**Solar-powered 5G data buoy: product brief**

**Who needs it and why**
- Our coastal survey service moors buoys off harbours and fish farms, and needs live sea state, depth and water temperature ashore.
- Our own workshop builds, repairs and refits them: 20 a year.

**What it is**
- A small moored buoy that runs on sunlight and reports over a private 5G network, bands n28 and n78.

**Power and radio**
- 12 V system, 13 W awake, 35 hours awake without sun.
- With sun, awake 8 hours a day in summer and 1 in winter, on any heading.
- Antenna at least 1.2 m above the water.

**Afloat**
- Moored freeboard of 100 mm or more to the main opening joint.
- Steady heel under 20 degrees in a 10 m/s wind, for the radio link.
- Marked as a special mark: yellow, with an X topmark.

**Loads**
- Mooring pull: 5,000 N.
- Lifting: 1,100 N at each of two points.
- Sideways: 150 N at the topmark, 100 N at the antenna.

**Must fit**
- Site chain of 8 to 10 mm, of which 10 to 15 kg (weight in water) hangs from the buoy.
- The workboat's 1 m spreader with two slings. Crews hook on from above, also afloat.

**Size and mass**
- Within 1.2 m across and 2.4 m high, mooring fittings included.
- At most 100 kg without chain.
- Opened ashore by two people without a crane; nothing over 25 kg to lift off.

**Environment**
- Salt water and sun, -10 to 50 °C, IP67.
- A flooded compartment must be reported ashore.

**Cost**
- £6,000 a buoy in material, bought units and workshop time.
- No more than £2,000 in tooling for the whole product.

**Design reasoning**

**1. What the brief comes down to**

Sun, antenna and topmark want height; a light buoy of this size has little to hold it upright. The main cases are wind heel, 5 kN down the mooring, 150 N at the topmark, and IP67, which I take as 1 m of water, or 10 kPa on the walls.

**2. Six upright panels set the shape**

The buoy turns freely, so the sun may come from any side. A flat array on the roof would have only 0.42 m², under the topmark's shadow. Six 20 W panels of 398 x 590 mm round a six-sided hood give 1.41 m², with about three lit at a time. Eight hours awake takes 8 x 13 = 104 Wh. With the sun square to one panel and at 60 degrees to its neighbours, the three give 1 + 0.5 + 0.5 = two panels' output, or 40 W, so that takes 2.6 hours before losses.

The panel sizes the hood: 600 mm high, 1,044 mm across corners below and 810 above. At its top edge the panel has under 4 mm of wall on each side.

**3. Welded polyethylene, not a moulded float**

Rotomoulding suits this shape, but moulds for hull and hood would break the £2,000 tooling limit at 20 a year. I weld HDPE sheet and tube, which the workshop can also repair. The hull is a drum 700 mm across with an 8 mm wall, 315 mm high with its 12 mm floor and flange. The hood has 4 mm walls and a 3 mm roof, because weight up there costs stability. Hood, drum, hull flange and lifting lugs are yellow, as a black drum would spoil the special mark.

**4. Keeping it upright**

- The ballast is a steel keel plate 60 mm thick. Its top is cut to a vee, so the metal lies low: 80,700 mm² x 60 mm x 7.85 g/cm³ = 38 kg.
- A lead battery would weigh about 10 kg more than lithium iron phosphate. That weight does more good in the keel.
- The battery stands 71 mm off centre to balance the electronics tray.
- The pieces add up to about 95 kg: 42 keel assembly, 14 hull, 5 collar, 14 battery, deck and electronics, 19 hood with panels and mast, and the mooring gear.
- With 10 kg of chain the bare drum would have a metacentric height of an estimated 121 mm, and heel 18 degrees in a 10 m/s wind. The foam collar of section 5 widens the waterline: 0.031 m⁴ / 0.1024 m³ = 303 mm, less 10 mm as the centre of gravity lies above that of buoyancy, makes about 290 mm. So 105 kg rights with 5.2 N m a degree, and a little less once the collar's lee edge dips at 5 degrees. The wind gives about 39 N m about the mooring pin, hence 8 degrees.

**5. Freeboard, the main compromise**

Each centimetre of drum carries 3.9 kg. The keel displaces 5.4 kg, so without a collar the drum would carry 84.6 kg and draw 214 mm. That would leave 101 mm free, 76 mm with 10 kg of chain and 63 mm with 15 kg.

An 850 mm drum would float higher. With the same rim it needs a 974 mm flange, wider than the hood's 904 mm across flats, so the hood would grow too. I keep 700 mm and make the hood a second sealed float of about 330 litres. The missing 37 mm come from a yellow foam collar round the drum, 900 mm across and 120 mm high, in two halves with a gap for each lifting lug.

With its steel band the collar weighs 5 kg, and each centimetre of it carries 2.5 kg. At 100 mm of freeboard 97 mm of it are under water, so drum, keel and collar carry 84.8 + 5.4 + 24.3 = 114.5 kg, against 95 + 15 = 110 kg of buoy and chain. The 4.5 kg to spare, at 6.4 kg/cm, bring the freeboard to 107 mm, less what leads and weld beads weigh. With 10 kg of chain it is 115 mm.

The collar reaches through the waterline, as one wholly under water would lower the metacentric height, and ends 60 mm below the hood's screws, which leaves room for a key. The band presses its halves to the drum, to which they are also fused with hot air, and holds them if that bond tears.

**6. A joint that works under water**

The hood lands on the hull flange over two 6 mm O-rings, one on each side of 36 M6 screws, squeezed by a quarter. Sleeves in oversize holes let hull and hood grow differently by 2.5 mm each way. Three pins guide the hood on, one way round only.

No screw pierces the hood's walls. Panels are bonded with foam tape and held at their corners by screws in blind bosses. The hood breathes through a membrane vent 640 mm above the sea, and the hull breathes into the hood.

**7. Mooring and lifting**

- The mooring lug sits under the keel's foot on the buoy's axis, so chain adds ballast without a list. A 12 mm shackle pin bears on 15 mm of steel: 5,000 / (12 x 15) = 28 MPa.
- The keel hangs on two flanges 550 mm apart. At its waist, 2,500 N x 275 mm on 60 x 104 mm gives 6.4 MPa. Steel S235 of this thickness yields at 215 MPa. Six M8 bolts carry 833 N each. They clamp through steel sleeves, so the plastic floor can't creep away from them.
- Two lifting lugs reach past flats of the hood, with eyes 980 mm apart, nearly plumb under the spreader. Bending in a lug peaks near 3.5 MPa, against some 12 MPa of yield left in HDPE at 50 °C. A strut inside the drum backs each one.

**8. Mast, topmark and antenna**

An antenna on the roof would be only 0.71 m above the water. A 22 x 3 mm 6061 tube carries topmark and antenna, whose base is then 1.40 m up. At the socket's mouth 150 N x 635 mm = 95 N m, which is 127 MPa, about half of yield. Socket, pad and six ribs lead this to the hood's sides. If the antenna's 100 N x 820 mm acts as well, 177 N m makes 235 MPa against a yield of 240 MPa. The buyer must say whether both act at once; if so, the mast needs a stronger section. An aluminium stay takes the antenna's load past the plastic topmark to the mast.

**9. Power and cables**

- The battery holds 12.8 V x 55 Ah = 704 Wh; 35 hours at 13 W uses 65 % of it.
- Panel leads run to a round combiner board under the roof, with a diode for each. One feed goes on to the charger.
- Feed, key-switch lead and three antenna leads pass through one blind-mate dock, so nothing ties hood to hull when it is lifted.
- The battery has a 15 A fuse at its terminal. A key switch outside turns charger and load off; an isolator on the tray cuts off the battery.
- A probe in the hull and one in the hood report leaks. Either one makes the controller's watchdog, which stays awake, switch the router on.

**10. Making, at 20 a year**

- Keel: flame-cut S235, welded, painted, with two zinc anodes. Flanges and lug: laser-cut.
- HDPE plates: routed. Drum, hood sides, well walls and struts: sawn. Sides are mitred, so their corners meet for welding.
- Deck, tray, brackets and stay: laser-cut 5052, bent where needed. Deck, tray and dock bracket get pressed-in studs.
- Battery clamps: laser-cut and bent 316.
- Mast: sawn tube, its foot turned.
- Circuit boards: etched FR4, coated.
- Mast socket, topmark hub, bosses and vent cup: turned.
- Deck gasket and battery pad: cut from EPDM sponge.
- Collar halves: sawn from 60 mm polyethylene foam plank, two layers fused with hot air.
- Bought: panels, battery, charger, router, computer, sensors, antenna, dock, seals, shackles, swivel, collar band and fasteners.

**11. Assembly and service**

1. Weld and paint the keel. Weld the hull, fuse the collar's halves to the drum and draw the band round them. Weld the hood from the roof down.
2. Bolt hull to keel. Fit water sensor, leak probe, battery and foam.
3. Build the tray on the bench, fit it to the deck, and screw the deck down on its gasket.
4. Fit dock plug, vent and key switch to the hood, bond the panels on, then fit mast, combiner and topmark.
5. Close the isolator, lower the hood on its pins, and screw it down from below.
6. Hang shackle and swivel.

For service, stand the buoy in a cradle, turn the key off, undo 36 screws, lift the hood, then open the isolator.

**12. Check against the brief**

| Target | Verdict |
|---|---|
| 13 W, 35 h without sun | 35 h met by capacity with a sound battery; 13 W to be measured, as the units draw 12.5 W before converter losses and the controller board |
| Sea state, depth, water temperature | Wave sensor and depth and temperature sensor fitted; readings ashore to be tested |
| 8 h summer, 1 h winter | To be worked out from the site's sun, then tested |
| n28 and n78 | Met by router and antenna; the long leads cost about 2.5 dB at 3.5 GHz |
| Antenna 1.2 m up | Met: 1.40 m with 15 kg of chain |
| Freeboard 100 mm | Not yet shown: 107 mm with 15 kg of chain, 115 mm with 10 kg, before leads and weld beads. Weigh the finished buoy; if it is over 4.5 kg too heavy, the collar must grow |
| Heel under 20° at 10 m/s | To be tested: about 8°, with waves on top |
| Yellow, X topmark | X met; yellow **missed**, as panels cover 85 % of the hood's walls. Drum, hull flange, lifting lugs and collar are yellow; whether the panels may stay as they are is a question for the buyer, to be tested with the harbour authority |
| 5,000 N mooring | Lug and keel plate met; welds, shackles, swivel and hull floor to be tested |
| 1,100 N a lifting point | Lug's arm met; its eye, drum wall and strut welds to be tested |
| 150 N topmark, 100 N antenna | Mast tube met for each load alone, open for both at once; antenna bracket, stay, topmark screws, pad, ribs and hood to be tested |
| Chain and spreader | Spreader met if its slings are at least 1.45 m long, to keep it above the topmark: a question for the buyer. Chain open: the 8 mm galvanised shackle that must join it to the swivel's eye, with its pin wired, isn't in the model yet |
| 1.2 m across, 2.4 m high | Met: 1.04 and 2.09 m |
| 100 kg | To be weighed: about 95 kg with the collar |
| Two people, 25 kg | Met: hood about 20 kg |
| IP67 | To be tested |
| -10 to 50 °C | To be tested; the battery takes no charge below 0 °C |
| Flooding reported | To be tested: each compartment has a probe, and either one wakes the router |
| £6,000 and tooling | Not costed, and to be priced before release; served by welded sheet, sawn and laser-cut parts and catalogue units |

Weak spots: without the collar the lee side of the hood joint would be under water in a 10 m/s wind. At 8 degrees it stays 115 - 412 x sin 8° = 58 mm above still water, but waves wash over it, so its O-rings must seal in every fresh breeze. How the collar's foam and bond stand sun and the workboat's knocks is still to be tested. The thin hood walls may dish by some 30 mm under 10 kPa, an estimate still to be tested.

Open points, not yet in the model that follows, and needed before release:
- Enough yellow on the hood, with the answer on the panels.
- The shackle between swivel and chain.

design.py (build123d, millimetres) builds the pieces and their assembly, and ends with product, the parts list, where each made piece names the folder of its shop programs. Its other words: bodies: what moves as one, the first standing still; joins: how the copies of a body hold; joints: a tree, each at 0 in the pose drawn; holds_by: the pair that keeps a setting, or hand, or load; cables: drawn only; order: each copy with the way it comes from, and how far; show: about six seconds of the product at work; stands: false if it is held, hung or bolted down; slack: loose by nature, but captive; yearly: how many are made in a year; spec: the ratings, loads, sizes and flows of such a product. Part 1 of 3:

FILE: design.py
"""Solar 5G data buoy: a welded polyethylene drum and hood on a steel ballast keel."""
import math

from build123d import *


# ---- Fasteners and stock
CLEAR = {2.5: 2.7, 3: 3.4, 4: 4.5, 5: 5.5, 6: 6.6, 8: 9}  # clearance holes
PITCH = {2.5: 0.45, 3: 0.5, 4: 0.7, 5: 0.8, 6: 1, 8: 1.25, 12: 1.75}
FINE = 1.5  # pitch of glands, vents and the outside of inserts
INSERT_D, INSERT_L, INSERT_HOLE, INSERT_DEPTH = 10, 8, 9, 8.3  # self-tapping M6 inserts
SPONGE_T, GASKET_GAP = 6, 4  # EPDM sponge, squeezed by a third; steel sleeves set the gap and take the screws' load
WASHER_T = {4: 0.8, 8: 1.6}
DECK_WASHER, HOOD_WASHER, WAVE_WASHER = (6.4, 19, 2), (6.4, 25, 2), (6.4, 12, 0.5)  # bore, outside, thickness
GLAND_D, GLAND_WAY, GLAND_PITCH = 16, 4, 4.8  # each gland seals two leads of 4 mm
VENT_D, BIG_VENT_D, VENT_L = 12, 32, 10
BOARD_T = 1.6

# ---- Keel
KEEL_H, KEEL_FOOT, KEEL_HEAD = 200, 520, 620
KEEL_T = 60  # the keel is the ballast
KEEL_SEAT, KEEL_STEP, KEEL_WAIST = 65, 12, 104  # between the flanges' seats its top is cut away to a vee, so the steel lies low
KEEL_GAP = 1  # under the hull's floor
KEEL_Z = 162  # the mooring gear hangs under the keel's foot
KEEL_TOP = KEEL_Z + KEEL_H - KEEL_GAP
KEEL_FLANGE_L, KEEL_FLANGE_W, KEEL_FLANGE_T, KEEL_FLANGE_R = 40, 180, 20, 10
KEEL_FLANGE_X = (-275, 275)  # one at each end of the keel, so the mooring pulls close to the drum's wall
KEEL_FLANGE_Z = KEEL_TOP - KEEL_FLANGE_T
KEEL_PLATE_H = KEEL_FLANGE_Z - KEEL_Z
FLANGE_BOLTS = [(0, y) for y in (-68, 0, 68)]  # M8
KEEL_BOLTS = [(x, y) for x in KEEL_FLANGE_X for _, y in FLANGE_BOLTS]
KEEL_TAP, KEEL_DRILL = 12, 14.5  # blind, so no thread leads water in
KEEL_SLEEVE, KEEL_SLEEVE_HOLE = (8.4, 12), 15  # the bolts clamp steel on steel, and the floor is free to grow round the sleeves
KEEL_SEAL, KEEL_SEAL_SEAT, KEEL_SEAL_DEPTH = (12, 32, 5), 38, 3  # a flat seal round each sleeve, squeezed to 4, presses the floor to its backing plate
BACKING_L, BACKING_T = 50, 6
ANODE_X, ANODE_Z, ANODE_D, ANODE_T, ANODE_WEB = 120, 50, 60, 18, 6
ANODE_TAP, ANODE_DRILL = 16.5, 19
LUG_T, LUG_FOOT, LUG_R, LUG_DROP, LUG_HOLE = 15, 72, 19, 26, 13  # the mooring eye, under the keel's foot on the buoy's axis
PIN_Z = KEEL_Z - LUG_DROP

# ---- Mooring gear for 8 to 10 mm chain
GEAR_BAR, PIN_D, PIN_L = 10, 12, 50
SHACKLE_GAP, SHACKLE_EYE, SHACKLE_LEG = 20, 25, 34
SPLIT_PIN_D, SPLIT_PIN_AT = 3, 44
SWIVEL_R, SWIVEL_LEG, SWIVEL_BOSS, SWIVEL_EYE_R = 19, 22, 14, 15
GEAR_PLAY = 0.1
BOW_Z = PIN_Z - SHACKLE_LEG - SHACKLE_GAP / 2 + GEAR_BAR / 2 + GEAR_PLAY
SWIVEL_Z = BOW_Z - SWIVEL_R - SWIVEL_LEG - SWIVEL_BOSS
SWIVEL_EYE_DROP = SWIVEL_EYE_R + 7

# ---- Hull
HULL_D, HULL_H, HULL_WALL, FLOOR_T = 700, 315, 8, 12
HULL_Z = KEEL_Z + KEEL_H
FLOOR_Z = HULL_Z + FLOOR_T
HOOD_Z = HULL_Z + HULL_H
FLANGE_OD, FLANGE_ID, FLANGE_T = 824, 594, 12
FLANGE_TOP = HOOD_Z
FLANGE_Z = FLANGE_TOP - FLANGE_T
DRUM_H = FLANGE_Z - FLOOR_Z
LIFT_ANGLES, LIFT_T, LIFT_FOOT = (30, 210), 20, 120  # two lifting lugs reach out past flats of the hood, so hooks and slings stay clear of it
LIFT_EYE, LIFT_R, LIFT_HOLE, LIFT_FILLET = (140, -12), 28, 28, 8  # the eye, from the corner between drum and flange
STRUT_W = 40  # a strut inside the drum takes each lug's moment to floor and flange
COLLAR_D, COLLAR_H, COLLAR_DROP, COLLAR_GAP = 900, 120, 77, 36  # a foam collar through the waterline; its drop below the hood leaves room for a key, its gaps for the lugs and their welds
COLLAR_Z = HOOD_Z - COLLAR_DROP - COLLAR_H
COLLAR_GRIP = 0.05  # its bore is this much narrower than the drum, and the band draws the soft foam tight
BAND_W, BAND_T = 19, 0.8
WELL_L, WELL_W, WELL_H, WELL_T = 400, 380, 170, 4
LIMBER_D, LIMBER_Z = 8, 12  # lets a leak in the well run to the probe
SENSOR_AT, SENSOR_D, SENSOR_HOLE, SENSOR_FLANGE, SENSOR_BARREL = (-25, -292), 51, 52, 76, 96
SENSOR_OUTLET, SENSOR_TURN = (58, 116), 137  # the cable boss: reach and height, and its heading
SENSOR_SEAL_T, SENSOR_SEAL_GAP = 3, 2.4  # flat seal, drawn down by the hull nut
SENSOR_BORE, SENSOR_RING, SENSOR_RING_Z, SENSOR_GROOVE = 38, (34, 2.5), 20, 3.4  # O-ring 34 x 2.5 on the sensor
PROBE_AT, PROBE_SIZE, PROBE_PITCH, PROBE_DEPTH = (228, -125), (20, 22, 14), 36, 7.5  # leak probes
PROBE_SCREW_D, PROBE_PILOT, TAPPING_L = 2.9, 2.2, 9.5

# ---- Battery
BATTERY_L, BATTERY_W, BATTERY_H = 229, 138, 208  # 12 V 55 Ah block in a group 22NF case; lithium iron phosphate, which leaves its weight to the keel and gives off no gas
BATTERY_AT = (-3, -71)  # trims the tray's weight
POST_X, POST_H, FUSE_H = 60, 6, 22
BATTERY_Z = FLOOR_Z + GASKET_GAP
PAD_RIM = 10  # a frame of sponge springs the battery against its clamps
CLAMP_X, CLAMP_W, CLAMP_T, CLAMP_R = 95, 35, 2, 2
CLAMP_FOOT, CLAMP_LIP, CLAMP_HOLE, CLAMP_OFF = 30, 24, 19, 2.5
CLAMP_H = GASKET_GAP + BATTERY_H
CLAMP_Y = BATTERY_W / 2 + CLAMP_OFF
CLAMP_SCREWS = [(x + BATTERY_AT[0], y + BATTERY_AT[1]) for x in (-CLAMP_X, CLAMP_X) for y in (-CLAMP_Y - CLAMP_HOLE, CLAMP_Y + CLAMP_HOLE)]
CLAMP_INSERT_DEPTH = 9  # blind
FOAM_T, FOAM_NOTCH, FOAM_Z = 50, 42, FLOOR_Z + 5.4  # closed-cell liner, on the clamp screws' heads
FINGER_D, FINGER_X = 30, 152
FOAM_GRIP = 3  # less than the battery, each way

# ---- Deck
DECK_D, ALU_T = 700, 2.5
DECK_Z = FLANGE_TOP + GASKET_GAP
DECK_TOP = DECK_Z + ALU_T
DECK_PCD, DECK_SCREWS = 620, 14
DECK_GASKET_OD, DECK_SPACER = 660, (6.4, 8)  # the screws clamp their spacers, and the deck slides between gasket and washers
DECK_SLOT = (12, 8.5)  # radial: the plastic flange grows 1.6 more than the deck in 30 K
GLANDS = [(-45, 30), (52, -180)]
STUD_D, STUD_L, LONG_STUD_L = 4, 12, 18  # the long ones hold the router and the dock's plug
CLIP_BASE, CLIP_T, CLIP_WAY = 20, 1.5, (9, 7.4)  # cable clips
CLIPS = [((-130, 32), -48), ((-36, -72), -48)]  # place and heading, for the sensors' leads
MOTION_SIZE, MOTION_PITCH, EAR_T = (44, 60, 24), 78, 3  # motion sensor

# ---- Electronics tray: x along its front edge from the left cheek, y toward its back
TRAY_AT, TRAY_TURN = (-72, 117), -12
TRAY_W, TRAY_DEPTH, TRAY_H, CHEEK_FRONT = 218, 175, 152, 65
TRAY_FOOT_L, TRAY_EAR, TRAY_FOOT_R, TRAY_FOOT_DEPTH = 50, 22, 28, 40
CHEEK_X = (0, TRAY_W - 5)
CHEEK_RELIEF = 4
TRAY_STUDS = [(-30, 20), (232, 20), (198, 160)]
ROUTER_AT, ROUTER_BODY, ROUTER_FOOT = (108, 79), (156, 136, 52), (186, 146, 8)
ROUTER_STUDS = [(x, y) for x in (-86, 86) for y in (-56, 56)]
ROUTER_PORTS, ROUTER_PORT_Z, PORT_L = (-22, 36), 30, 6
ROUTER_COAX = [(62, y) for y in (52, 38, 24)]  # SMA sockets on the lid: 5G main, 5G second path, position
CHARGER_AT, CHARGER_BODY, CHARGER_PITCH = (88, 108), (126, 80, 30), 140
CHARGER_STUDS = [(x, y) for x in (-CHARGER_PITCH / 2, CHARGER_PITCH / 2) for y in (-28, 28)]
CHARGER_PORTS, CHARGER_PORT_Y = {"load": -44, "solar": -22, "key": 0, "minus": 22, "plus": 44}, -28
ISOLATOR_AT, ISOLATOR_BUSH, ISOLATOR_BODY = (80, 80), 12, 24
DESICCANT_AT, DESICCANT_SIZE, DESICCANT_PITCH = (118, 72), (100, 150, 25), 170  # behind the back wall
HARNESS_AT, HARNESS_BASE, HARNESS_WAY = (-4, 128), 32, (22, 10)  # snap-open clip for the dock's leads, behind the back wall
DECK_PROBE_AT, HULL_VENT_AT = (10, 195), (238, 75)  # on the deck

# ---- Dock: one blind-mate connector takes all the hood's leads, and parts as the hood is lifted. From the deck, x outward
DOCK_ANGLE, DOCK_R = 140, 315
DOCK_BODY, DOCK_PITCH, DOCK_SOCKET_H, DOCK_PLUG_H = (30, 64), 80, 34, 26
DOCK_NOSE, DOCK_ENTRY, DOCK_FLOAT, DOCK_PLAY = (20, 48), 12, 3, 0.2  # the nose is sprung, and floats each way to find the socket
DOCK_GAP = 2  # between socket and bracket
DOCK_T, DOCK_BEND_R, DOCK_W = 4, 4, 100  # the plug's bracket
DOCK_REACH, DOCK_RISER, DOCK_FOOT = -24, 41, 80  # along x: the arm's tip, the riser's inner face, the foot's end
DOCK_SCREWS = [(66, y) for y in (-14, 14)]  # between two of the hood's screws, where its floor is held flat
DOCK_ARM_Z = DOCK_SOCKET_H + DOCK_GAP
DOCK_WINDOW = tuple(size + 2 * DOCK_FLOAT + 2 for size in DOCK_NOSE)

# ---- Computer and controller board, in the computer's frame (Raspberry Pi hole pattern and header)
COMPUTER_AT, COMPUTER_SIZE = (154, 24), (85, 56)
COMPUTER_HOLES = [(x, y) for x in (3.5, 61.5) for y in (3.5, 52.5)]
HEADER_PIN_1, HEADER_PITCH = (8.37, 51.23), 2.54
STANDOFF_D, STANDOFF_L, SPACER_D, SPACER_L = 4.2, 10, 5, 11
CONTROLLER_BOX, CONTROLLER_R = (-14, -12, 66, 66), 3
CONTROLLER_PLUGS = {"supply": (59, 42.5), "router": (59, 30.5), "bus": (59, 16.5), "leak": (46, -5.5)}
PLUG_H = 9

# ---- Hood
HOOD_H, BASE_R, ROOF_R = 600, 522, 405
WALL_T, ROOF_T = 4, 3  # thin sheet keeps the weight low; the bonded panels and the roof's ribs stiffen it
RING_T, HOOD_FLOOR_T, HOOD_OPENING = 4, 10, 706
ROOF_TOP = HOOD_Z + HOOD_H
ROOF_Z = ROOF_TOP - ROOF_T
SIDE_Z = HOOD_Z + HOOD_FLOOR_T
SIDE_RISE, SIDE_RUN = ROOF_Z - SIDE_Z, (BASE_R - ROOF_R) * math.cos(math.pi / 6)
SIDE_L, LEAN = math.hypot(SIDE_RISE, SIDE_RUN), math.atan2(SIDE_RUN, SIDE_RISE)
SIDE_HALF = (BASE_R + ROOF_R) / 4
SIDE_MITRE = math.tan(math.pi / 6) * math.sin(LEAN)  # slopes of the two saw cuts
SIDE_BEVEL = math.tan(math.pi / 6) * math.cos(LEAN)
SIDE_SECTION = [(-SIDE_L / 2, 0), (-SIDE_L / 2 + WALL_T * math.tan(LEAN), -WALL_T), (SIDE_L / 2 + WALL_T * math.tan(LEAN), -WALL_T), (SIDE_L / 2, 0)]
HOOD_PCD, HOOD_SCREWS = 754, 36
HOOD_CORD, HOOD_GROOVE_W, HOOD_GROOVE_DEPTH = 6, 8, 4.5  # two O-rings, squeezed by a quarter as the hood's floor lands on the flange
HOOD_GROOVES = [HOOD_PCD - 30, HOOD_PCD + 30]  # middle diameters: one ring on each side of the screws, so neither pries the joint open
HOOD_SLEEVE, HOOD_SLEEVE_HOLE = (6.6, 9), 14  # each screw clamps its sleeve to its insert, and floats 2.5 each way for weld shrinkage and warmth
GUIDE_ANGLES, GUIDE_PCD, GUIDE_D, GUIDE_L = (0, 110, 240), 814, 8, 32  # three tapered pins lead the hood on, one way round only, and are its feet when it is off
GUIDE_NOTCH, GUIDE_FLOAT = 9, 3  # radial notches in the flange's rim centre the pins, and let either part grow
ROOF_LEDGE = 2  # the roof stands back from the sides' edge, to leave a corner that the outer weld fills
WALL_TOP = ROOF_R * math.cos(math.pi / 6) - WALL_T / math.cos(LEAN)  # from the axis to a side's inner face, under the roof
RING_R, RING_OPENING = (WALL_TOP - 0.1) / math.cos(math.pi / 6), 576
PAD_FLATS, PAD_T, PAD_INSERT_DEPTH = 110, 50, 12
PAD_Z = ROOF_Z - PAD_T
RIB_T, RIB_TIP = 6, 20  # as deep as the pad at the root, and welded to a side at the tip
RIB_L, RIB_STEP = WALL_TOP - PAD_FLATS / 2, (RING_OPENING - PAD_FLATS) / 2 - 4
TIE_X, TIE_DROP, TIE_HOLE, TIE_W, TIE_T = 140, 22, 5, 2.5, 1  # a tie holds each panel's lead to its rib
CONDUIT_D, CONDUIT_WALL, CONDUIT_L, CONDUIT_ANGLE, CONDUIT_RISE = 25, 2, 120, 120, 65
CONDUIT_BUNG_D, FEED_D, FEED_AT, COAX_AT = 22, 7, (4, 0), -4.5  # a split bung grips the solar feed and the antenna's leads in the conduit

# ---- The service side, from its middle: the vent lies high up in a cup behind its panel, the key switch on its bare margin
SERVICE = 3  # which of the six sides
HOOD_VENT_AT, HOOD_CUP_BORE = (-124, 235), 50
CUP_DEPTH, CUP_WALL, CUP_FLOOR, CUP_PLAY = 10, 3, 4, 0.5
SWITCH_AT, SWITCH_D, SWITCH_L = (218, -90), 16, 30

# ---- Solar panel
PANEL_W, PANEL_H, PANEL_T, PANEL_R = 398, 590, 2, 3
PANEL_HOLES = [(x, y) for x in (-187.5, 187.5) for y in (-278, 277)]
PANEL_GAP, TAPE_W = 1.6, 25  # foam tape bonds the panel to its wall along all four edges and across its back, and shears as the wall grows
TAPE_INSET, TAPE_CORNER, TAPE_PITCH = 0.5, 48, 124  # a closed rim, which keeps the sea from behind the panel and passes inside the bosses, and two strips down the middle
VENT_SILL, VENT_GAP = 30, 30  # on the service side a strip runs under the vent, and the rim is open above that strip
BOSS_D, BOSS_HOLE, BOSS_FLANGE, BOSS_L = 13.9, 14, 22, 11  # blind bosses, spin-welded into the wall: no screw pierces the hood
BOSS_INSERT_D, BOSS_INSERT_HOLE, BOSS_DEPTH = 8, 7.2, 10  # self-tapping M5 inserts
PANEL_HOLE, BUSH, BUSH_FLANGE, BUSH_T = 9, (5.2, 6.4, PANEL_T + 0.2), 13, 1  # the bushes stop the corners peeling, and leave 1.3 each way for the wall's growth
CELLS_W, CELLS_H, CELLS_T, CELLS_Y = 365, 502, 0.6, -22
CELL_ROWS, CELL_COLUMNS, CELL_GAP, RIBBON_W = 26, 3, 1.6, 3
BOX_W, BOX_H, BOX_T, BOX_Y = 87, 47, 18, 259
LEAD_D, GROMMET_HOLE, GROMMET_RIM, GROMMET_LIP, GROMMET_ROOM = 5, 10, 2.5, 1.5, 20
LEAD_GRIP, HOLE_GRIP = 0.2, 0.5  # the grommet's squeeze, a side

# ---- Mast
MAST_D = 22
MAST_WALL, MAST_HOLE = 3, 22.6
SEAL_BORE, SEAL_CORD, SEAL_SEAT, SEAL_DEPTH = 22, 4, 28.2, 5.4  # O-ring 22 x 4: its cord stays squeezed all round when the mast lies to one side of its bore
MAST_LEAD_IN, SEAL_LEAD_IN = (0.8, 2.5), 1  # on the mast's foot, across and along, and on the seat
SOCKET_D, SOCKET_FLANGE, SOCKET_HUB, SOCKET_L, SOCKET_FILLET = 100, 8, 38, 48, 3
SOCKET_BORE, SOCKET_DEPTH, SOCKET_WAY, SOCKET_PCD, LEAD_IN = 22.5, 45, 16, 80, 0.5
KEY_SCREW_Z, KEY_TURNS, MAST_KEY_D = 36, (0, 90), 4  # two cone points key the mast and press it to the bore
KEY_SCREW_L, KEY_POINT = 10, 1.5
MAST_Z = PAD_Z - SOCKET_DEPTH
COMBINER_D, COMBINER_HOLE, COMBINER_PCD, TERMINAL_R = 124, 46, 90, 56
COMBINER_Z = PAD_Z - SOCKET_FLANGE - SPACER_L

# ---- Topmark and antenna, from the topmark's centre
MARK_Z, MARK_TURN = ROOF_TOP + 582, 10
ARM_W, ARM_L, VANE_T = 55, 300, 6
HUB_D, HUB_L = 28, 108
HUB_BORE, HUB_DEPTH, HUB_CAP = 22.5, 102, 4
HUB_SCREW_Z, HUB_SCREW_TURN = (-40, 0, 40), 135  # M4, through stay and hub, tapped in the mast and flush with its bore
BUNG_D, BUNG_L, BUNG_Z = 17, 20, -75  # seals the mast round the leads, below those holes
COAX = [((-2.2, -0.8), 4), ((2.2, -0.8), 4), ((0, 2.7), 2.6)]  # place in the bundle and diameter: two low-loss 5G leads, one for position
COAX_WAY, HUB_GROMMET_HOLE = 9, 14
MAST_L = MARK_Z - HUB_L / 2 + HUB_DEPTH - MAST_Z
MAST_KEY_Z = SOCKET_DEPTH - KEY_SCREW_Z
MAST_SCREW_Z = [MARK_Z - MAST_Z + z for z in HUB_SCREW_Z]
BRACKET_X, BRACKET_W, BRACKET_T, BRACKET_R, BRACKET_H = -30, 25, 6, 9, 110
PLATFORM_D, PLATFORM_Y = 36, 33
BRACKET_HOLES = (12, 46)
STAY_T, STAY_R, STAY_TURN, STAY_LEGS = 4, 4, 45, (21, 18)  # behind the vane, it takes the bracket's bolts to the mast
STAY_X = VANE_T / 2 - HUB_D / 2 / math.sin(math.radians(STAY_TURN))  # its corner, where the vane's back meets the hub's tangent
STAY_SCREW = -STAY_X * math.cos(math.radians(STAY_TURN)) - VANE_T / 2 * math.sin(math.radians(STAY_TURN))
ANTENNA_STUD, ANTENNA_STUD_L = 12, 14

UP = (Align.CENTER, Align.CENTER, Align.MIN)
DOWN = (Align.CENTER, Align.CENTER, Align.MAX)
FLIP = Rot(180, 0, 0)


def polar(radius, angle):
    return radius * math.cos(math.radians(angle)), radius * math.sin(math.radians(angle))


def ring_of(diameter, count, start=0):
    return [polar(diameter / 2, start + k * 360 / count) for k in range(count)]


DECK_HOLES = ring_of(DECK_PCD, DECK_SCREWS)
HOOD_HOLES = ring_of(HOOD_PCD, HOOD_SCREWS, 180 / HOOD_SCREWS)
SOCKET_HOLES = ring_of(SOCKET_PCD, 4, 45)
COMBINER_HOLES = ring_of(COMBINER_PCD, 6)
PROBE_HOLES = [(PROBE_AT[0], PROBE_AT[1] + side * PROBE_PITCH / 2) for side in (-1, 1)]
GUIDE_HOLES = [polar(GUIDE_PCD / 2, angle) for angle in GUIDE_ANGLES]

# ---- Frames
TRAY = Pos(*TRAY_AT, DECK_TOP) * Rot(0, 0, TRAY_TURN)
CHEEKS = [TRAY * Location(Plane.YZ.offset(x)) for x in CHEEK_X]
ROUTER = TRAY * Pos(*ROUTER_AT, ALU_T)
CHARGER = TRAY * Location(Plane.XZ.offset(ALU_T - TRAY_DEPTH)) * Pos(*CHARGER_AT)
TRAY_BACK = TRAY * Pos(0, TRAY_DEPTH, 0)
DESICCANT = TRAY_BACK * Pos(DESICCANT_AT[0], 0, DESICCANT_AT[1]) * Rot(-90, 0, 90)
HARNESS = TRAY_BACK * Pos(HARNESS_AT[0], 0, HARNESS_AT[1]) * Rot(-90, 0, -90)
DECK_PROBE, HULL_VENT = TRAY * Pos(*DECK_PROBE_AT) * Rot(0, 0, 90), TRAY * Pos(*HULL_VENT_AT)
DOCK = Rot(0, 0, DOCK_ANGLE) * Pos(DOCK_R, 0, DECK_TOP)
DOCK_PLUG = DOCK * Pos(0, 0, DOCK_ARM_Z + DOCK_T)
DOCK_FOOT_Z = SIDE_Z - DECK_TOP
COMPUTER = CHEEKS[0] * Pos(*COMPUTER_AT, ALU_T - STANDOFF_L) * Rot(0, 180, 0)
CONTROLLER = COMPUTER * Pos(0, 0, BOARD_T + SPACER_L)
ISOLATOR = CHEEKS[1] * Pos(*ISOLATOR_AT, 0)
FACES = [Rot(0, 0, 60 * k) * Pos(0, -2 * SIDE_HALF * math.cos(math.pi / 6), SIDE_Z + SIDE_RISE / 2) * Rot(90 - math.degrees(LEAN), 0, 0) for k in range(6)]
PANELS = [face * Pos(0, 0, PANEL_GAP) for face in FACES]
PANEL_SCREWS = [panel * Pos(*at) for panel in PANELS for at in PANEL_HOLES]
HOOD_CUP = FACES[SERVICE] * Pos(*HOOD_VENT_AT, -WALL_T - CUP_DEPTH)
SWITCH = FACES[SERVICE] * Pos(*SWITCH_AT)
CONDUIT_INSET = (WALL_T + CONDUIT_D / 2) / math.cos(LEAN) / math.cos(math.pi / 6)
CONDUIT = Rot(0, 0, CONDUIT_ANGLE) * Pos(2 * SIDE_HALF - CONDUIT_INSET, 0, SIDE_Z + SIDE_RISE / 2) * Rot(0, -math.degrees(math.atan2(BASE_R - ROOF_R, SIDE_RISE)), 0) * Pos(0, 0, CONDUIT_RISE)
KEY_SCREWS = [Rot(0, 0, turn) * Pos(SOCKET_HUB / 2, 0, -KEY_SCREW_Z) * Rot(0, 90, 0) for turn in KEY_TURNS]
RIBS = [Rot(0, 0, 60 * k - 90) * Pos(PAD_FLATS / 2, 0, ROOF_Z) * Rot(90, 0, 0) for k in range(6)]
COMBINER = Pos(0, 0, COMBINER_Z) * FLIP
MARK = Pos(0, 0, MARK_Z) * Rot(0, 0, MARK_TURN)
BRACKET = MARK * Pos(BRACKET_X, -VANE_T / 2, 0)
ANTENNA = BRACKET * Pos(0, -PLATFORM_Y, BRACKET_H)
STAY = MARK * Pos(STAY_X, VANE_T / 2, 0)
BUNDLE = Rot(0, 0, math.degrees(math.atan2(ANTENNA.position.Y, ANTENNA.position.X)) - 90)  # the antenna's leads, with y toward the antenna
HUB_SCREWS = [Rot(0, 0, HUB_SCREW_TURN) * Pos(HUB_D / 2, 0, z) * Rot(0, 90, 0) for z in HUB_SCREW_Z]
SENSOR = Pos(*SENSOR_AT, HULL_Z) * Rot(0, 0, SENSOR_TURN)
BATTERY = Pos(*BATTERY_AT, BATTERY_Z)
CLAMPS = [Pos(*BATTERY_AT, FLOOR_Z) * Rot(0, 0, turn) * Pos(x, CLAMP_Y) for turn in (0, 180) for x in (-CLAMP_X, CLAMP_X)]
LIFT_LUGS = [Rot(0, 0, angle) * Pos(HULL_D / 2, 0, FLANGE_Z) * Rot(90, 0, 0) for angle in LIFT_ANGLES]
STRUT_R = math.sqrt((HULL_D / 2 - HULL_WALL) ** 2 - (LIFT_T / 2) ** 2) - STRUT_W / 2
STRUTS = [Rot(0, 0, angle) * Pos(STRUT_R, 0, FLOOR_Z) for angle in LIFT_ANGLES]
COLLAR_HALVES = [Rot(0, 0, angle) * Pos(0, 0, COLLAR_Z) for angle in LIFT_ANGLES]
SHACKLE = Pos(0, 0, PIN_Z)
PIN = SHACKLE * Pos(0, SHACKLE_GAP / 2 + GEAR_BAR, 0) * Rot(-90, 0, 0)
CLIP_FRAMES = [Pos(*at, DECK_TOP) * Rot(0, 0, heading) for at, heading in CLIPS]
TRAY_STUDS_ON_DECK = [tuple((TRAY * Pos(*at)).position)[:2] for at in TRAY_STUDS]
DOCK_STUDS = [(0, -DOCK_PITCH / 2), (0, DOCK_PITCH / 2)]
DOCK_STUDS_ON_DECK, DOCK_INSERTS = ([tuple((DOCK * Pos(*at)).position)[:2] for at in points] for points in (DOCK_STUDS, DOCK_SCREWS))
UNDER_STUDS = [(0, -MOTION_PITCH / 2), (0, MOTION_PITCH / 2)]
DESICCANT_STUDS = [(0, -DESICCANT_PITCH / 2), (0, DESICCANT_PITCH / 2)]
TRAY_BASE_HOLES = [(ROUTER_AT[0] + x, ROUTER_AT[1] + y) for x, y in ROUTER_STUDS]
TRAY_BACK_HOLES = [(CHARGER_AT[0] + x, CHARGER_AT[1] + y) for x, y in CHARGER_STUDS] + [(DESICCANT_AT[0] + y, DESICCANT_AT[1]) for _, y in DESICCANT_STUDS]
CHEEK_HOLES = [(COMPUTER_AT[0] - x, COMPUTER_AT[1] + y) for x, y in COMPUTER_HOLES]


def holes(points, diameter):
    """Round holes in the sketch that is being drawn."""
    with Locations(*points):
        Circle(diameter / 2, mode=Mode.SUBTRACT)


def turned(profile):
    """A solid of revolution about Z from (radius, z) corners."""
    with BuildPart() as part:
        with BuildSketch(Plane.XZ):
            Polygon(*profile, align=None)
        revolve(axis=Axis.Z)
    return part.part


# ======== Keel

def make_keel():
    seat, step = KEEL_HEAD / 2 - KEEL_SEAT, KEEL_PLATE_H - KEEL_STEP
    with BuildPart() as keel:
        with BuildSketch():
            Polygon((-KEEL_FOOT / 2, 0), (KEEL_FOOT / 2, 0), (KEEL_HEAD / 2, KEEL_PLATE_H), (-KEEL_HEAD / 2, KEEL_PLATE_H), align=None)
            Polygon((0, KEEL_WAIST), (seat, step), (seat, KEEL_PLATE_H), (-seat, KEEL_PLATE_H), (-seat, step), align=None, mode=Mode.SUBTRACT)
        extrude(amount=KEEL_T)
        with Locations(*[Pos(x, ANODE_Z) * FLIP for x in (-ANODE_X, ANODE_X)]):
            Hole(8 / 2, ANODE_TAP)
            Hole(6.8 / 2, ANODE_DRILL)
    return keel.part


def make_keel_flange():
    with BuildPart() as flange:
        with BuildSketch():
            RectangleRounded(KEEL_FLANGE_L, KEEL_FLANGE_W, KEEL_FLANGE_R)
        extrude(amount=KEEL_FLANGE_T)
        with Locations(*[(x, y, KEEL_FLANGE_T) for x, y in FLANGE_BOLTS]):
            Hole(8 / 2, KEEL_TAP)
            Hole(6.8 / 2, KEEL_DRILL)
    return flange.part


def make_mooring_lug():
    with BuildPart() as lug:
        with BuildSketch():
            with BuildLine():
                nose = CenterArc((0, 0), LUG_R, 225, 90)
                right = Line(nose @ 1, (LUG_FOOT / 2, LUG_DROP / 2))
                Polyline(right @ 1, (LUG_FOOT / 2, LUG_DROP), (-LUG_FOOT / 2, LUG_DROP), (-LUG_FOOT / 2, LUG_DROP / 2), nose @ 0)
            make_face()
            holes([(0, 0)], LUG_HOLE)
        extrude(amount=LUG_T)
    return lug.part


def make_backing_plate():
    with BuildPart() as plate:
        with BuildSketch():
            RectangleRounded(BACKING_L, KEEL_FLANGE_W, KEEL_FLANGE_R)
            holes(FLANGE_BOLTS, CLEAR[8])
        extrude(amount=BACKING_T)
    return plate.part


# ======== Hull

def make_hull_floor():
    with BuildPart() as floor:
        with BuildSketch():
            Circle(HULL_D / 2)
            holes([SENSOR_AT], SENSOR_HOLE)
            holes(KEEL_BOLTS, KEEL_SLEEVE_HOLE)
        extrude(amount=FLOOR_T)
        with Locations(*[Pos(*at) * FLIP for at in KEEL_BOLTS]):
            Hole(KEEL_SEAL_SEAT / 2, KEEL_SEAL_DEPTH)
        with Locations(*[(x, y, FLOOR_T) for x, y in PROBE_HOLES]):
            Hole(PROBE_PILOT / 2, PROBE_DEPTH)
        with Locations(*[(x, y, FLOOR_T) for x, y in CLAMP_SCREWS]):
            Hole(INSERT_HOLE / 2, CLAMP_INSERT_DEPTH)
    return floor.part


def make_drum():
    with BuildPart() as drum:
        with BuildSketch():
            Circle(HULL_D / 2)
            Circle(HULL_D / 2 - HULL_WALL, mode=Mode.SUBTRACT)
        extrude(amount=DRUM_H)
    return drum.part


def make_hull_flange():
    with BuildPart() as flange:
        with BuildSketch():
            Circle(FLANGE_OD / 2)
            Circle(FLANGE_ID / 2, mode=Mode.SUBTRACT)
            holes(DECK_HOLES, INSERT_HOLE)
            holes(HOOD_HOLES, HOOD_SLEEVE_HOLE)
            with Locations(*[Rot(0, 0, angle) * Pos(FLANGE_OD / 2, 0) for angle in GUIDE_ANGLES]):
                SlotCenterToCenter(FLANGE_OD - GUIDE_PCD + 2 * GUIDE_FLOAT, GUIDE_NOTCH, mode=Mode.SUBTRACT)
        extrude(amount=FLANGE_T)
        with BuildSketch(Plane.XY.offset(FLANGE_T)):
            for middle in sorted(HOOD_GROOVES, reverse=True):
                Circle((middle + HOOD_GROOVE_W) / 2)
                Circle((middle - HOOD_GROOVE_W) / 2, mode=Mode.SUBTRACT)
        extrude(amount=-HOOD_GROOVE_DEPTH, mode=Mode.SUBTRACT)
    return flange.part


def make_lifting_lug():
    """From the corner between drum and flange, with x outward and y up."""
    with BuildPart() as lug:
        with BuildSketch() as outline:
            with BuildLine():
                start = math.degrees(math.asin(-LIFT_EYE[1] / LIFT_R))
                nose = CenterArc(LIFT_EYE, LIFT_R, -60, 240 - start)
                Polyline(nose @ 1, (0, 0), (0, -LIFT_FOOT), nose @ 0)
            make_face()
            fillet(outline.vertices().sort_by_distance(nose @ 1)[0], LIFT_FILLET)
            holes([LIFT_EYE], LIFT_HOLE)
        extrude(amount=LIFT_T / 2, both=True)
    return lug.part


def make_lug_strut():
    return strip(STRUT_W, DRUM_H, LIFT_T)


def make_collar_half():
    """From the buoy's axis, with x toward a lifting lug and y toward the half's middle."""
    with BuildPart() as half:
        with BuildSketch():
            Circle(COLLAR_D / 2)
            Circle((HULL_D - COLLAR_GRIP) / 2, mode=Mode.SUBTRACT)
            with Locations((0, COLLAR_GAP / 2)):
                Rectangle(2 * COLLAR_D, COLLAR_D, align=(Align.CENTER, Align.MAX), mode=Mode.SUBTRACT)
        extrude(amount=COLLAR_H)
    return half.part


def strip(length, width, thickness):
    """A sawn strip along X, standing on z = 0."""
    with BuildPart() as part:
        Box(length, thickness, width, align=UP)
    return part.part


def make_well_side():
    return strip(WELL_L, WELL_H, WELL_T)


def make_well_end():
    with BuildPart() as end:
        add(strip(WELL_W - 2 * WELL_T, WELL_H, WELL_T))
        with Locations(Pos(0, 0, LIMBER_Z) * Rot(90, 0, 0)):
            Hole(LIMBER_D / 2)
    return end.part


def make_foam_liner():
    with BuildPart() as liner:
        with BuildSketch():
            RectangleRounded(WELL_L - 2 * WELL_T - 2, WELL_W - 2 * WELL_T - 2, 12)  # clear of the weld beads
            with Locations(BATTERY_AT):
                Rectangle(2 * CLAMP_X, BATTERY_W - FOAM_GRIP, mode=Mode.SUBTRACT)
                with GridLocations(BATTERY_L - FOAM_GRIP - FOAM_NOTCH, 0, 2, 1):
                    RectangleRounded(FOAM_NOTCH, 2 * CLAMP_Y + 20, 8.5, mode=Mode.SUBTRACT)
            holes([(-FINGER_X, 0), (FINGER_X, 0)], FINGER_D)
        extrude(amount=FOAM_T)
    return liner.part


def make_battery_pad():
    with BuildPart() as pad:
        with BuildSketch():
            RectangleRounded(BATTERY_L, BATTERY_W, 5)
            RectangleRounded(BATTERY_L - 2 * PAD_RIM, BATTERY_W - 2 * PAD_RIM, 5, mode=Mode.SUBTRACT)
        extrude(amount=SPONGE_T)
    return pad.part


def make_battery_clamp():
    t = CLAMP_T
    with BuildPart() as clamp:
        with BuildSketch(Plane.YZ) as profile:
            Polygon((0, 0), (CLAMP_FOOT, 0), (CLAMP_FOOT, t), (t, t), (t, CLAMP_H + t), (-CLAMP_LIP, CLAMP_H + t), (-CLAMP_LIP, CLAMP_H), (0, CLAMP_H), align=None)
            for corner, radius in (((t, t), CLAMP_R), ((0, CLAMP_H), CLAMP_R), ((0, 0), CLAMP_R + t), ((t, CLAMP_H + t), CLAMP_R + t)):
                fillet(profile.vertices().sort_by_distance(corner)[0], radius)
        extrude(amount=CLAMP_W / 2, both=True)
        with Locations((0, CLAMP_HOLE, t)):
            Hole(CLEAR[6] / 2, t)
    return clamp.part


def make_deck_gasket():
    with BuildPart() as gasket:
        with BuildSketch():
            Circle(DECK_GASKET_OD / 2)
            Circle(FLANGE_ID / 2, mode=Mode.SUBTRACT)
            holes(DECK_HOLES, DECK_SPACER[1] + 0.5)
        extrude(amount=SPONGE_T)
    return gasket.part


# ======== Deck and tray

def make_deck():
    with BuildPart() as deck:
        with BuildSketch():
            Circle(DECK_D / 2)
            with PolarLocations(DECK_PCD / 2, DECK_SCREWS):
                SlotOverall(*DECK_SLOT, mode=Mode.SUBTRACT)
            holes([tuple(HULL_VENT.position)[:2]], VENT_D + 0.3)
            holes(GLANDS, GLAND_D + 0.3)
            holes(TRAY_STUDS_ON_DECK + DOCK_STUDS_ON_DECK + UNDER_STUDS, STUD_D)
        extrude(amount=ALU_T)
    return deck.part


TRAY_BEND_Y = TRAY_DEPTH - 2 * ALU_T
TRAY_BASE = [(-TRAY_EAR, TRAY_BEND_Y), (-TRAY_EAR, TRAY_BEND_Y - 15), (-TRAY_FOOT_L, TRAY_FOOT_DEPTH), (-TRAY_FOOT_L, 0), (TRAY_W + TRAY_FOOT_R, 0),
             (TRAY_W + TRAY_FOOT_R, TRAY_FOOT_DEPTH), (TRAY_W, TRAY_FOOT_DEPTH), (TRAY_W, TRAY_BEND_Y)]


def make_tray():
    with BuildPart() as tray:
        with BuildSketch(Plane.YZ.offset(-TRAY_EAR)) as back:
            Polygon((TRAY_BEND_Y - 1, 0), (TRAY_DEPTH, 0), (TRAY_DEPTH, TRAY_H), (TRAY_DEPTH - ALU_T, TRAY_H), (TRAY_DEPTH - ALU_T, ALU_T), (TRAY_BEND_Y - 1, ALU_T), align=None)
            fillet(back.vertices().sort_by_distance((TRAY_DEPTH - ALU_T, ALU_T))[0], ALU_T)
            fillet(back.vertices().sort_by_distance((TRAY_DEPTH, 0))[0], 2 * ALU_T)
        extrude(amount=TRAY_EAR + TRAY_W)
        with BuildSketch():
            Polygon(*TRAY_BASE, align=None)
            holes(TRAY_STUDS, CLEAR[4] + 0.5)
            holes(TRAY_BASE_HOLES, STUD_D)
        extrude(amount=ALU_T)
        with BuildSketch(Plane.XZ.offset(-TRAY_DEPTH)):
            with Locations(*TRAY_BACK_HOLES):
                Circle(STUD_D / 2)
        extrude(amount=ALU_T, mode=Mode.SUBTRACT)
    return tray.part


def cheek(points, diameter):
    back = TRAY_DEPTH - ALU_T
    with BuildPart() as part:
        with BuildSketch():
            Polygon((0, ALU_T), (back - CHEEK_RELIEF, ALU_T), (back, ALU_T + CHEEK_RELIEF), (back, TRAY_H), (0, CHEEK_FRONT), align=None)
            holes(points, diameter)
        extrude(amount=ALU_T)
    return part.part


def make_left_cheek():
    return cheek(CHEEK_HOLES, STANDOFF_D)


def make_right_cheek():
    return cheek([ISOLATOR_AT], ISOLATOR_BUSH + 0.3)


def make_controller_board():
    x0, y0, x1, y1 = CONTROLLER_BOX
    with BuildPart() as board:
        with BuildSketch():
            with Locations(((x0 + x1) / 2, (y0 + y1) / 2)):
                RectangleRounded(x1 - x0, y1 - y0, CONTROLLER_R)
            holes(COMPUTER_HOLES, CLEAR[2.5])
        extrude(amount=BOARD_T)
    return board.part


# ======== Hood

def make_hood_floor():
    with BuildPart() as floor:
        with BuildSketch():
            RegularPolygon(BASE_R, 6)
            Circle(HOOD_OPENING / 2, mode=Mode.SUBTRACT)
        extrude(amount=HOOD_FLOOR_T)
        with Locations(*[Pos(*at) * FLIP for at in HOOD_HOLES + GUIDE_HOLES]):
            Hole(INSERT_HOLE / 2, INSERT_DEPTH)
        with Locations(*[(x, y, HOOD_FLOOR_T) for x, y in DOCK_INSERTS]):
            Hole(INSERT_HOLE / 2, INSERT_DEPTH)
    return floor.part


def make_dock_bracket():
    """A Z in the dock's frame: its foot on the hood's floor, its arm over the socket."""
    t, x, foot, arm = DOCK_T, DOCK_RISER, DOCK_FOOT_Z, DOCK_ARM_Z
    with BuildPart() as bracket:
        with BuildSketch(Plane.XZ) as profile:
            Polygon((x, foot), (DOCK_FOOT, foot), (DOCK_FOOT, foot + t), (x + t, foot + t), (x + t, arm + t), (DOCK_REACH, arm + t), (DOCK_REACH, arm), (x, arm), align=None)
            for corner, radius in (((x + t, foot + t), DOCK_BEND_R), ((x, arm), DOCK_BEND_R), ((x, foot), DOCK_BEND_R + t), ((x + t, arm + t), DOCK_BEND_R + t)):
                fillet(profile.vertices().sort_by_distance(corner)[0], radius)
        extrude(amount=DOCK_W / 2, both=True)
        with BuildSketch():
            RectangleRounded(*DOCK_WINDOW, DOCK_FLOAT)
            with Locations(*DOCK_STUDS):
                Circle(STUD_D / 2)
            with Locations(*DOCK_SCREWS):
                Circle(CLEAR[6] / 2)
        extrude(amount=arm + t, mode=Mode.SUBTRACT)
    return bracket.part


SIDE_HOLES = [*((at, BOSS_HOLE) for at in PANEL_HOLES), ((0, BOX_Y), GROMMET_HOLE)]
SERVICE_HOLES = [(HOOD_VENT_AT, HOOD_CUP_BORE), (SWITCH_AT, SWITCH_D + 0.2)]


def hood_wall(bores):
    with BuildPart() as side:
        with BuildSketch(Plane.YZ):
            Polygon(*SIDE_SECTION, align=None)
        extrude(amount=BASE_R, both=True)
        for end in (-1, 1):
            split(bisect_by=Plane((end * SIDE_HALF, 0, 0), z_dir=(end, SIDE_MITRE, -SIDE_BEVEL)), keep=Keep.BOTTOM)
        for at, diameter in bores:
            with Locations(at):
                Hole(diameter / 2)
    return side.part


def make_hood_side():
    return hood_wall(SIDE_HOLES)


def make_service_side():
    return hood_wall(SIDE_HOLES + SERVICE_HOLES)


def make_panel_boss():
    """From the face that the panel lies on."""
    hole, body, flange, end = BOSS_INSERT_HOLE / 2, BOSS_D / 2, BOSS_FLANGE / 2, -PANEL_GAP - BOSS_L
    return turned([(0, -BOSS_DEPTH), (0, end), (body, end), (body, -PANEL_GAP), (flange, -PANEL_GAP), (flange, 0), (hole, 0), (hole, -BOSS_DEPTH)])


def make_hood_vent_cup():
    """From the face that the vent seals on."""
    hole, inside, outside = (BIG_VENT_D + CUP_PLAY) / 2, HOOD_CUP_BORE / 2, HOOD_CUP_BORE / 2 + CUP_WALL
    return turned([(hole, 0), (hole, -CUP_FLOOR), (outside, -CUP_FLOOR), (outside, CUP_DEPTH), (inside, CUP_DEPTH), (inside, 0)])


def hexagon_plate(radius, opening, thickness):
    with BuildPart() as plate:
        with BuildSketch():
            RegularPolygon(radius, 6)
            Circle(opening / 2, mode=Mode.SUBTRACT)
        extrude(amount=thickness)
    return plate.part


def make_roof():
    return hexagon_plate(ROOF_R - ROOF_LEDGE / math.cos(math.pi / 6), MAST_HOLE, ROOF_T)


def make_roof_ring():
    return hexagon_plate(RING_R, RING_OPENING, RING_T)


def make_roof_rib():
    """It steps down under the roof ring, and its tip leans with the side."""
    tip = lambda drop: (RIB_L + drop * math.tan(LEAN), -drop)
    with BuildPart() as rib:
        with BuildSketch() as outline:
            Polygon((0, 0), (0, -PAD_T), tip(RIB_TIP), tip(RING_T), (RIB_STEP, -RING_T), (RIB_STEP, 0), align=None)
            fillet(outline.vertices().sort_by_distance((RIB_STEP, -RING_T))[0], 3.5)
            holes([(TIE_X, -TIE_DROP)], TIE_HOLE)
        extrude(amount=RIB_T / 2, both=True)
    return rib.part


def under_rib(x):
    """Where the middle of a lead lies, in the rib's frame."""
    return x, (PAD_T - RIB_TIP) * x / RIB_L - PAD_T - LEAD_D / 2 - 0.2, 0


def make_mast_pad():
    with BuildPart() as pad:
        with BuildSketch():
            RegularPolygon(PAD_FLATS / 2, 6, major_radius=False)
            Circle(MAST_HOLE / 2, mode=Mode.SUBTRACT)
        extrude(amount=PAD_T)
        with Locations(FLIP):
            CounterSinkHole(SEAL_SEAT / 2, SEAL_SEAT / 2 + SEAL_LEAD_IN, SEAL_DEPTH, counter_sink_angle=90)
        with Locations(*[Pos(*at) * FLIP for at in SOCKET_HOLES]):
            Hole(INSERT_HOLE / 2, PAD_INSERT_DEPTH)
    return pad.part


def make_conduit():
    with BuildPart() as conduit:
        with BuildSketch():
            Circle(CONDUIT_D / 2)
            Circle(CONDUIT_D / 2 - CONDUIT_WALL, mode=Mode.SUBTRACT)
        extrude(amount=CONDUIT_L / 2, both=True)
    return conduit.part


def make_combiner_board():
    with BuildPart() as board:
        with BuildSketch():
            Circle(COMBINER_D / 2)
            Circle(COMBINER_HOLE / 2, mode=Mode.SUBTRACT)
            holes(COMBINER_HOLES, 3.2)
        extrude(amount=BOARD_T)
    return board.part

# ======== Mast and topmark

def make_mast_socket():
    c, bore, hub, rim = LEAD_IN, SOCKET_BORE / 2, SOCKET_HUB / 2, SOCKET_D / 2
    with BuildPart() as socket:
        with BuildSketch(Plane.XZ) as profile:
            Polygon((bore + c, 0), (bore, -c), (bore, -SOCKET_DEPTH), (SOCKET_WAY / 2, -SOCKET_DEPTH), (SOCKET_WAY / 2, -SOCKET_L), (hub - c, -SOCKET_L), (hub, c - SOCKET_L),
                    (hub, -SOCKET_FLANGE), (rim - c, -SOCKET_FLANGE), (rim, c - SOCKET_FLANGE), (rim, -c), (rim - c, 0), align=None)
            fillet(profile.vertices().sort_by_distance((hub, -SOCKET_FLANGE))[0], SOCKET_FILLET)
        revolve(axis=Axis.Z)
        with Locations(*SOCKET_HOLES):
            Hole(CLEAR[6] / 2, SOCKET_FLANGE)
        with Locations(*COMBINER_HOLES):
            Hole(3 / 2, SOCKET_FLANGE)
        with Locations(*KEY_SCREWS):
            Hole(6 / 2, hub - SOCKET_WAY / 2)
    return socket.part


def make_mast():
    inside, outside = MAST_D / 2 - MAST_WALL, MAST_D / 2
    with BuildPart() as mast:
        add(turned([(inside, 0), (outside - MAST_LEAD_IN[0], 0), (outside, MAST_LEAD_IN[1]), (outside, MAST_L), (inside, MAST_L)]))
        with Locations(*[Rot(0, 0, turn) * Pos(MAST_D / 2, 0, MAST_KEY_Z) * Rot(0, 90, 0) for turn in KEY_TURNS]):
            Hole(MAST_KEY_D / 2, MAST_D / 2)
        with Locations(*[Rot(0, 0, MARK_TURN + HUB_SCREW_TURN) * Pos(MAST_D / 2, 0, z) * Rot(0, 90, 0) for z in MAST_SCREW_Z]):
            Hole(4 / 2, MAST_D / 2)
    return mast.part


def make_topmark_hub():
    c, bore, top, seat = LEAD_IN, HUB_BORE / 2, HUB_L / 2, HUB_DEPTH - HUB_L / 2
    with BuildPart() as hub:
        with BuildSketch(Plane.XZ):
            Polygon((bore + c, -top), (HUB_D / 2, -top), (HUB_D / 2, top), (HUB_GROMMET_HOLE / 2, top), (HUB_GROMMET_HOLE / 2, top - HUB_CAP),
                    (SOCKET_WAY / 2, top - HUB_CAP), (SOCKET_WAY / 2, seat), (bore, seat), (bore, c - top), align=None)
        revolve(axis=Axis.Z)
        with Locations(*HUB_SCREWS):
            Hole(CLEAR[4] / 2, HUB_D / 2)
    return hub.part


def make_topmark_vane():
    with BuildPart() as vane:
        with BuildSketch():
            for slope in (-45, 45):
                Rectangle(2 * ARM_L, ARM_W, rotation=slope)
            split(bisect_by=Plane.YZ.offset(HUB_D / 2))
        extrude(amount=VANE_T / 2, both=True)
        fillet(vane.edges().filter_by(Axis.Z).sort_by_distance((ARM_W / math.sqrt(2), 0, 0))[0], 3.5)  # the cutter's corner
    return vane.part


def make_antenna_vane():
    with BuildPart() as vane:
        add(make_topmark_vane())
        with Locations(*[(-BRACKET_X, z) for z in BRACKET_HOLES]):
            Hole(CLEAR[4] / 2)
    return vane.part


def make_antenna_bracket():
    t = BRACKET_T
    with BuildPart() as bracket:
        with BuildSketch(Plane.YZ) as profile:
            Polygon((0, 0), (0, BRACKET_H), (-PLATFORM_Y, BRACKET_H), (-PLATFORM_Y, BRACKET_H - t), (-t, BRACKET_H - t), (-t, 0), align=None)
            fillet(profile.vertices().sort_by_distance((-t, BRACKET_H - t))[0], BRACKET_R)
            fillet(profile.vertices().sort_by_distance((0, BRACKET_H))[0], BRACKET_R + t)
        extrude(amount=BRACKET_W / 2, both=True)
        with Locations((0, -PLATFORM_Y, BRACKET_H)):
            Cylinder(PLATFORM_D / 2, t, align=DOWN)
            Hole((ANTENNA_STUD + 0.5) / 2, t)
        with Locations(*[Pos(0, 0, z) * Rot(-90, 0, 0) for z in BRACKET_HOLES]):
            Hole(CLEAR[4] / 2, t)
    return bracket.part


STAY_HOLES = [*[Pos(BRACKET_X - STAY_X, 0, z) * Rot(90, 0, 0) for z in BRACKET_HOLES], *[Rot(0, 0, STAY_TURN) * Pos(STAY_SCREW, 0, z) * Rot(90, 0, 0) for z in HUB_SCREW_Z]]


def make_antenna_stay():
    """From its outer corner: one leg on the vane, one on the hub."""
    on_vane, on_hub = Vector(-STAY_LEGS[0], 0), Vector(polar(STAY_LEGS[1], STAY_TURN))
    inner = Vector(-STAY_T * math.tan(math.radians(STAY_TURN / 2)), STAY_T)
    with BuildPart() as stay:
        with BuildSketch() as profile:
            Polygon(on_vane, (0, 0), on_hub, on_hub + Vector(polar(STAY_T, STAY_TURN + 90)), inner, on_vane + Vector(0, STAY_T), align=None)
            fillet(profile.vertices().sort_by_distance(inner)[0], STAY_R)
            fillet(profile.vertices().sort_by_distance((0, 0))[0], STAY_R + STAY_T)
        extrude(amount=HUB_L / 2, both=True)
        with Locations(*STAY_HOLES):
            Hole(CLEAR[4] / 2, STAY_T)
    return stay.part


# ======== Bought units

def make_panel_backsheet():
    with BuildPart() as sheet:
        with BuildSketch():
            RectangleRounded(PANEL_W, PANEL_H, PANEL_R)
            holes(PANEL_HOLES, PANEL_HOLE)
            holes([(0, BOX_Y)], GROMMET_ROOM)
        extrude(amount=PANEL_T)
    return sheet.part


def make_panel_cells():
    """Cell strips, strung together by their tabbing ribbons."""
    across = (CELLS_W - RIBBON_W) / CELL_COLUMNS
    with BuildPart() as cells:
        with BuildSketch():
            Rectangle(CELLS_W, CELLS_H)
            with GridLocations(across, CELLS_H / CELL_ROWS, CELL_COLUMNS, CELL_ROWS - 1):
                Rectangle(across - RIBBON_W, CELL_GAP, mode=Mode.SUBTRACT)
        extrude(amount=CELLS_T)
    return cells.part


def make_junction_box():
    with BuildPart() as box:
        with BuildSketch():
            SlotOverall(BOX_W, BOX_H)
        extrude(amount=BOX_T)
        fillet(box.edges().group_by(Axis.Z)[-1], 12)
        with Locations(Pos(0, BOX_H / 2 - 2, 5) * Rot(90, 0, 0)):  # the stopped top outlet
            Cylinder(5, 14)
        with Locations(FLIP):
            Hole(LEAD_D / 2, 4)
    return box.part


def grommet(hole, wall, leads):
    waist, lip = hole / 2 + HOLE_GRIP, hole / 2 + GROMMET_RIM
    with BuildPart() as part:
        add(turned([(0, GROMMET_LIP), (0, -wall - 4), (waist - 1.5, -wall - 4), (waist + 0.4, -wall), (waist, -wall), (waist, 0), (lip, 0), (lip, GROMMET_LIP)]))
        for at, d in leads:
            with Locations(at):
                Hole(d / 2 - LEAD_GRIP)
    return part.part


def make_panel_grommet():
    return grommet(GROMMET_HOLE, WALL_T, [((0, 0), LEAD_D)])


def make_mast_grommet():
    return grommet(HUB_GROMMET_HOLE, HUB_CAP, COAX)


def bung(diameter, leads):
    with BuildPart() as part:
        Cylinder(diameter / 2, BUNG_L, align=UP)
        for at, d in leads:
            with Locations(at):
                Hole(d / 2 - LEAD_GRIP)
    return part.part


def make_mast_bung():
    return bung(BUNG_D, COAX)


def make_conduit_bung():
    return bung(CONDUIT_BUNG_D, [(FEED_AT, FEED_D), *(((COAX_AT + y, x), d) for (x, y), d in COAX)])


def make_panel_tape():
    # strips off the roll, butted together, are drawn as one
    with BuildPart() as tape:
        with BuildSketch() as frame:
            Rectangle(PANEL_W - 2 * TAPE_INSET, PANEL_H - 2 * TAPE_INSET)
            chamfer(frame.vertices(), TAPE_CORNER)
            offset(amount=-TAPE_W, kind=Kind.INTERSECTION, mode=Mode.SUBTRACT)
            with GridLocations(TAPE_PITCH, 0, 2, 1):
                Rectangle(TAPE_W, PANEL_H - TAPE_W)
        extrude(amount=PANEL_GAP)
    return tape.part


def make_service_tape():
    x, sill = HOOD_VENT_AT[0], HOOD_VENT_AT[1] - VENT_SILL
    with BuildPart() as tape:
        add(make_panel_tape())
        with Locations((x, sill - TAPE_W / 2)):
            Box(TAPE_PITCH, TAPE_W, PANEL_GAP, align=UP)
        with Locations((-PANEL_W / 2, sill + VENT_GAP / 2)):
            Box(3 * TAPE_W, VENT_GAP, PANEL_GAP, align=UP, mode=Mode.SUBTRACT)
    return tape.part


def make_antenna():
    stud = ANTENNA_STUD / 2
    with BuildPart() as antenna:
        with BuildSketch(Plane.XZ) as profile:
            Polygon((0, 0), (COAX_WAY / 2, 0), (COAX_WAY / 2, -ANTENNA_STUD_L), (stud, -ANTENNA_STUD_L), (stud, 0), (32, 0), (32, 5), (10, 7), (10, 58), (25, 60), (32, 69), (26, 88), (0, 91), align=None)
            fillet([v for v in profile.vertices() if v.X > 20 and v.Y > 50], 4)
            fillet([v for v in profile.vertices() if v.X > 20 and 1 < v.Y < 10], 2)
        revolve(axis=Axis.Z)
    return antenna.part


def make_battery():
    with BuildPart() as battery:
        Box(BATTERY_L, BATTERY_W, BATTERY_H, align=UP)
        fillet(battery.edges().filter_by(Axis.Z), 5)
        with Locations((-POST_X, 0, BATTERY_H), (POST_X, 0, BATTERY_H)):
            Cylinder(8, POST_H, align=UP)
        with Locations((-POST_X, 0, BATTERY_H + POST_H), (POST_X, 0, BATTERY_H + POST_H)):
            Hole(6 / 2, 12)
    return battery.part


def make_terminal_fuse():
    with BuildPart() as fuse:
        with Locations((0, -12)):
            Box(20, 44, CLAMP_T, align=UP)
        with Locations((0, -23)):
            Box(22, 22, FUSE_H, align=UP)
        Hole(CLEAR[6] / 2)
    return fuse.part


def make_cable_lug():
    with BuildPart() as lug:
        Cylinder(7, CLAMP_T, align=UP)
        with Locations((0, -10)):
            Box(7, 20, CLAMP_T, align=UP)
        with Locations(Pos(0, -17, 3.5) * Rot(90, 0, 0)):
            Cylinder(3.5, 12)
        Hole(CLEAR[6] / 2)
    return lug.part


def make_router():
    with BuildPart() as router:
        Box(*ROUTER_BODY, align=UP)
        fillet(router.edges().filter_by(Axis.Z), 10)
        fillet(router.edges().group_by(Axis.Z)[-1], 3)
        with BuildSketch():
            RectangleRounded(*ROUTER_FOOT[:2], 6)
            holes(ROUTER_STUDS, CLEAR[4] + 0.3)
        extrude(amount=ROUTER_FOOT[2])
        with Locations(*[Pos(x, -ROUTER_BODY[1] / 2, ROUTER_PORT_Z) * Rot(90, 0, 0) for x in ROUTER_PORTS]):  # M12 sockets: supply, Ethernet
            Cylinder(9, PORT_L, align=UP)
        with Locations(*[(*at, ROUTER_BODY[2]) for at in ROUTER_COAX]):
            Cylinder(3.2, PORT_L, align=UP)
    return router.part


def make_charger():
    with BuildPart() as charger:
        Box(*CHARGER_BODY, align=UP)
        fillet(charger.edges().filter_by(Axis.Z) + charger.edges().group_by(Axis.Z)[-1], 3)
        with BuildSketch():
            RectangleRounded(CHARGER_PITCH + 14, CHARGER_BODY[1], 4)
            holes(CHARGER_STUDS, CLEAR[4] + 0.3)
        extrude(amount=EAR_T)
        with Locations(*[(x, CHARGER_PORT_Y, CHARGER_BODY[2]) for x in CHARGER_PORTS.values()]):  # keyed plugs
            Box(16, 11, PORT_L, align=UP)
    return charger.part


ETHERNET_AT = (87, 45.75, BOARD_T + 6.75)


def make_computer():
    with BuildPart() as computer:
        with BuildSketch():
            RectangleRounded(*COMPUTER_SIZE, 3, align=Align.MIN)
            holes(COMPUTER_HOLES, CLEAR[2.5])
        extrude(amount=BOARD_T)
        with Locations((32.5, 52.5, BOARD_T)):  # header
            Box(20 * HEADER_PITCH, 2 * HEADER_PITCH, 2.4, align=UP)
        with Locations((29, 32.5, BOARD_T), (45, 32.5, BOARD_T)):  # processor and memory
            Box(14, 14, 2.2, align=UP)
    return computer.part


def make_computer_sockets():
    with BuildPart() as sockets:
        with Locations((ETHERNET_AT[0] - 10, ETHERNET_AT[1], BOARD_T)):
            Box(20, 16, 13.5, align=UP)
        with Locations((78.5, 9, BOARD_T), (78.5, 27, BOARD_T)):
            Box(17, 14, 15.5, align=UP)
        with Locations((74, 27, BOARD_T)):
            Box(4, 40, 2, align=UP)
        with Locations(*[(87, y, BOARD_T + z) for y in (9, 27) for z in (4, 11.5)]):  # USB mouths
            Box(18, 12.4, 5, mode=Mode.SUBTRACT)
    return sockets.part


def make_isolator():
    with BuildPart() as switch:
        Box(29, 16, ISOLATOR_BODY, align=DOWN)
        with Locations((-8, 0, -ISOLATOR_BODY), (8, 0, -ISOLATOR_BODY)):
            Box(0.8, 6.3, 7, align=DOWN)
        Cylinder(ISOLATOR_BUSH / 2, 11, align=UP)
        with Locations(Pos(0, 0, 8) * Rot(0, 8, 0)):
            Cone(1.8, 2.8, 19, align=UP)
    return switch.part
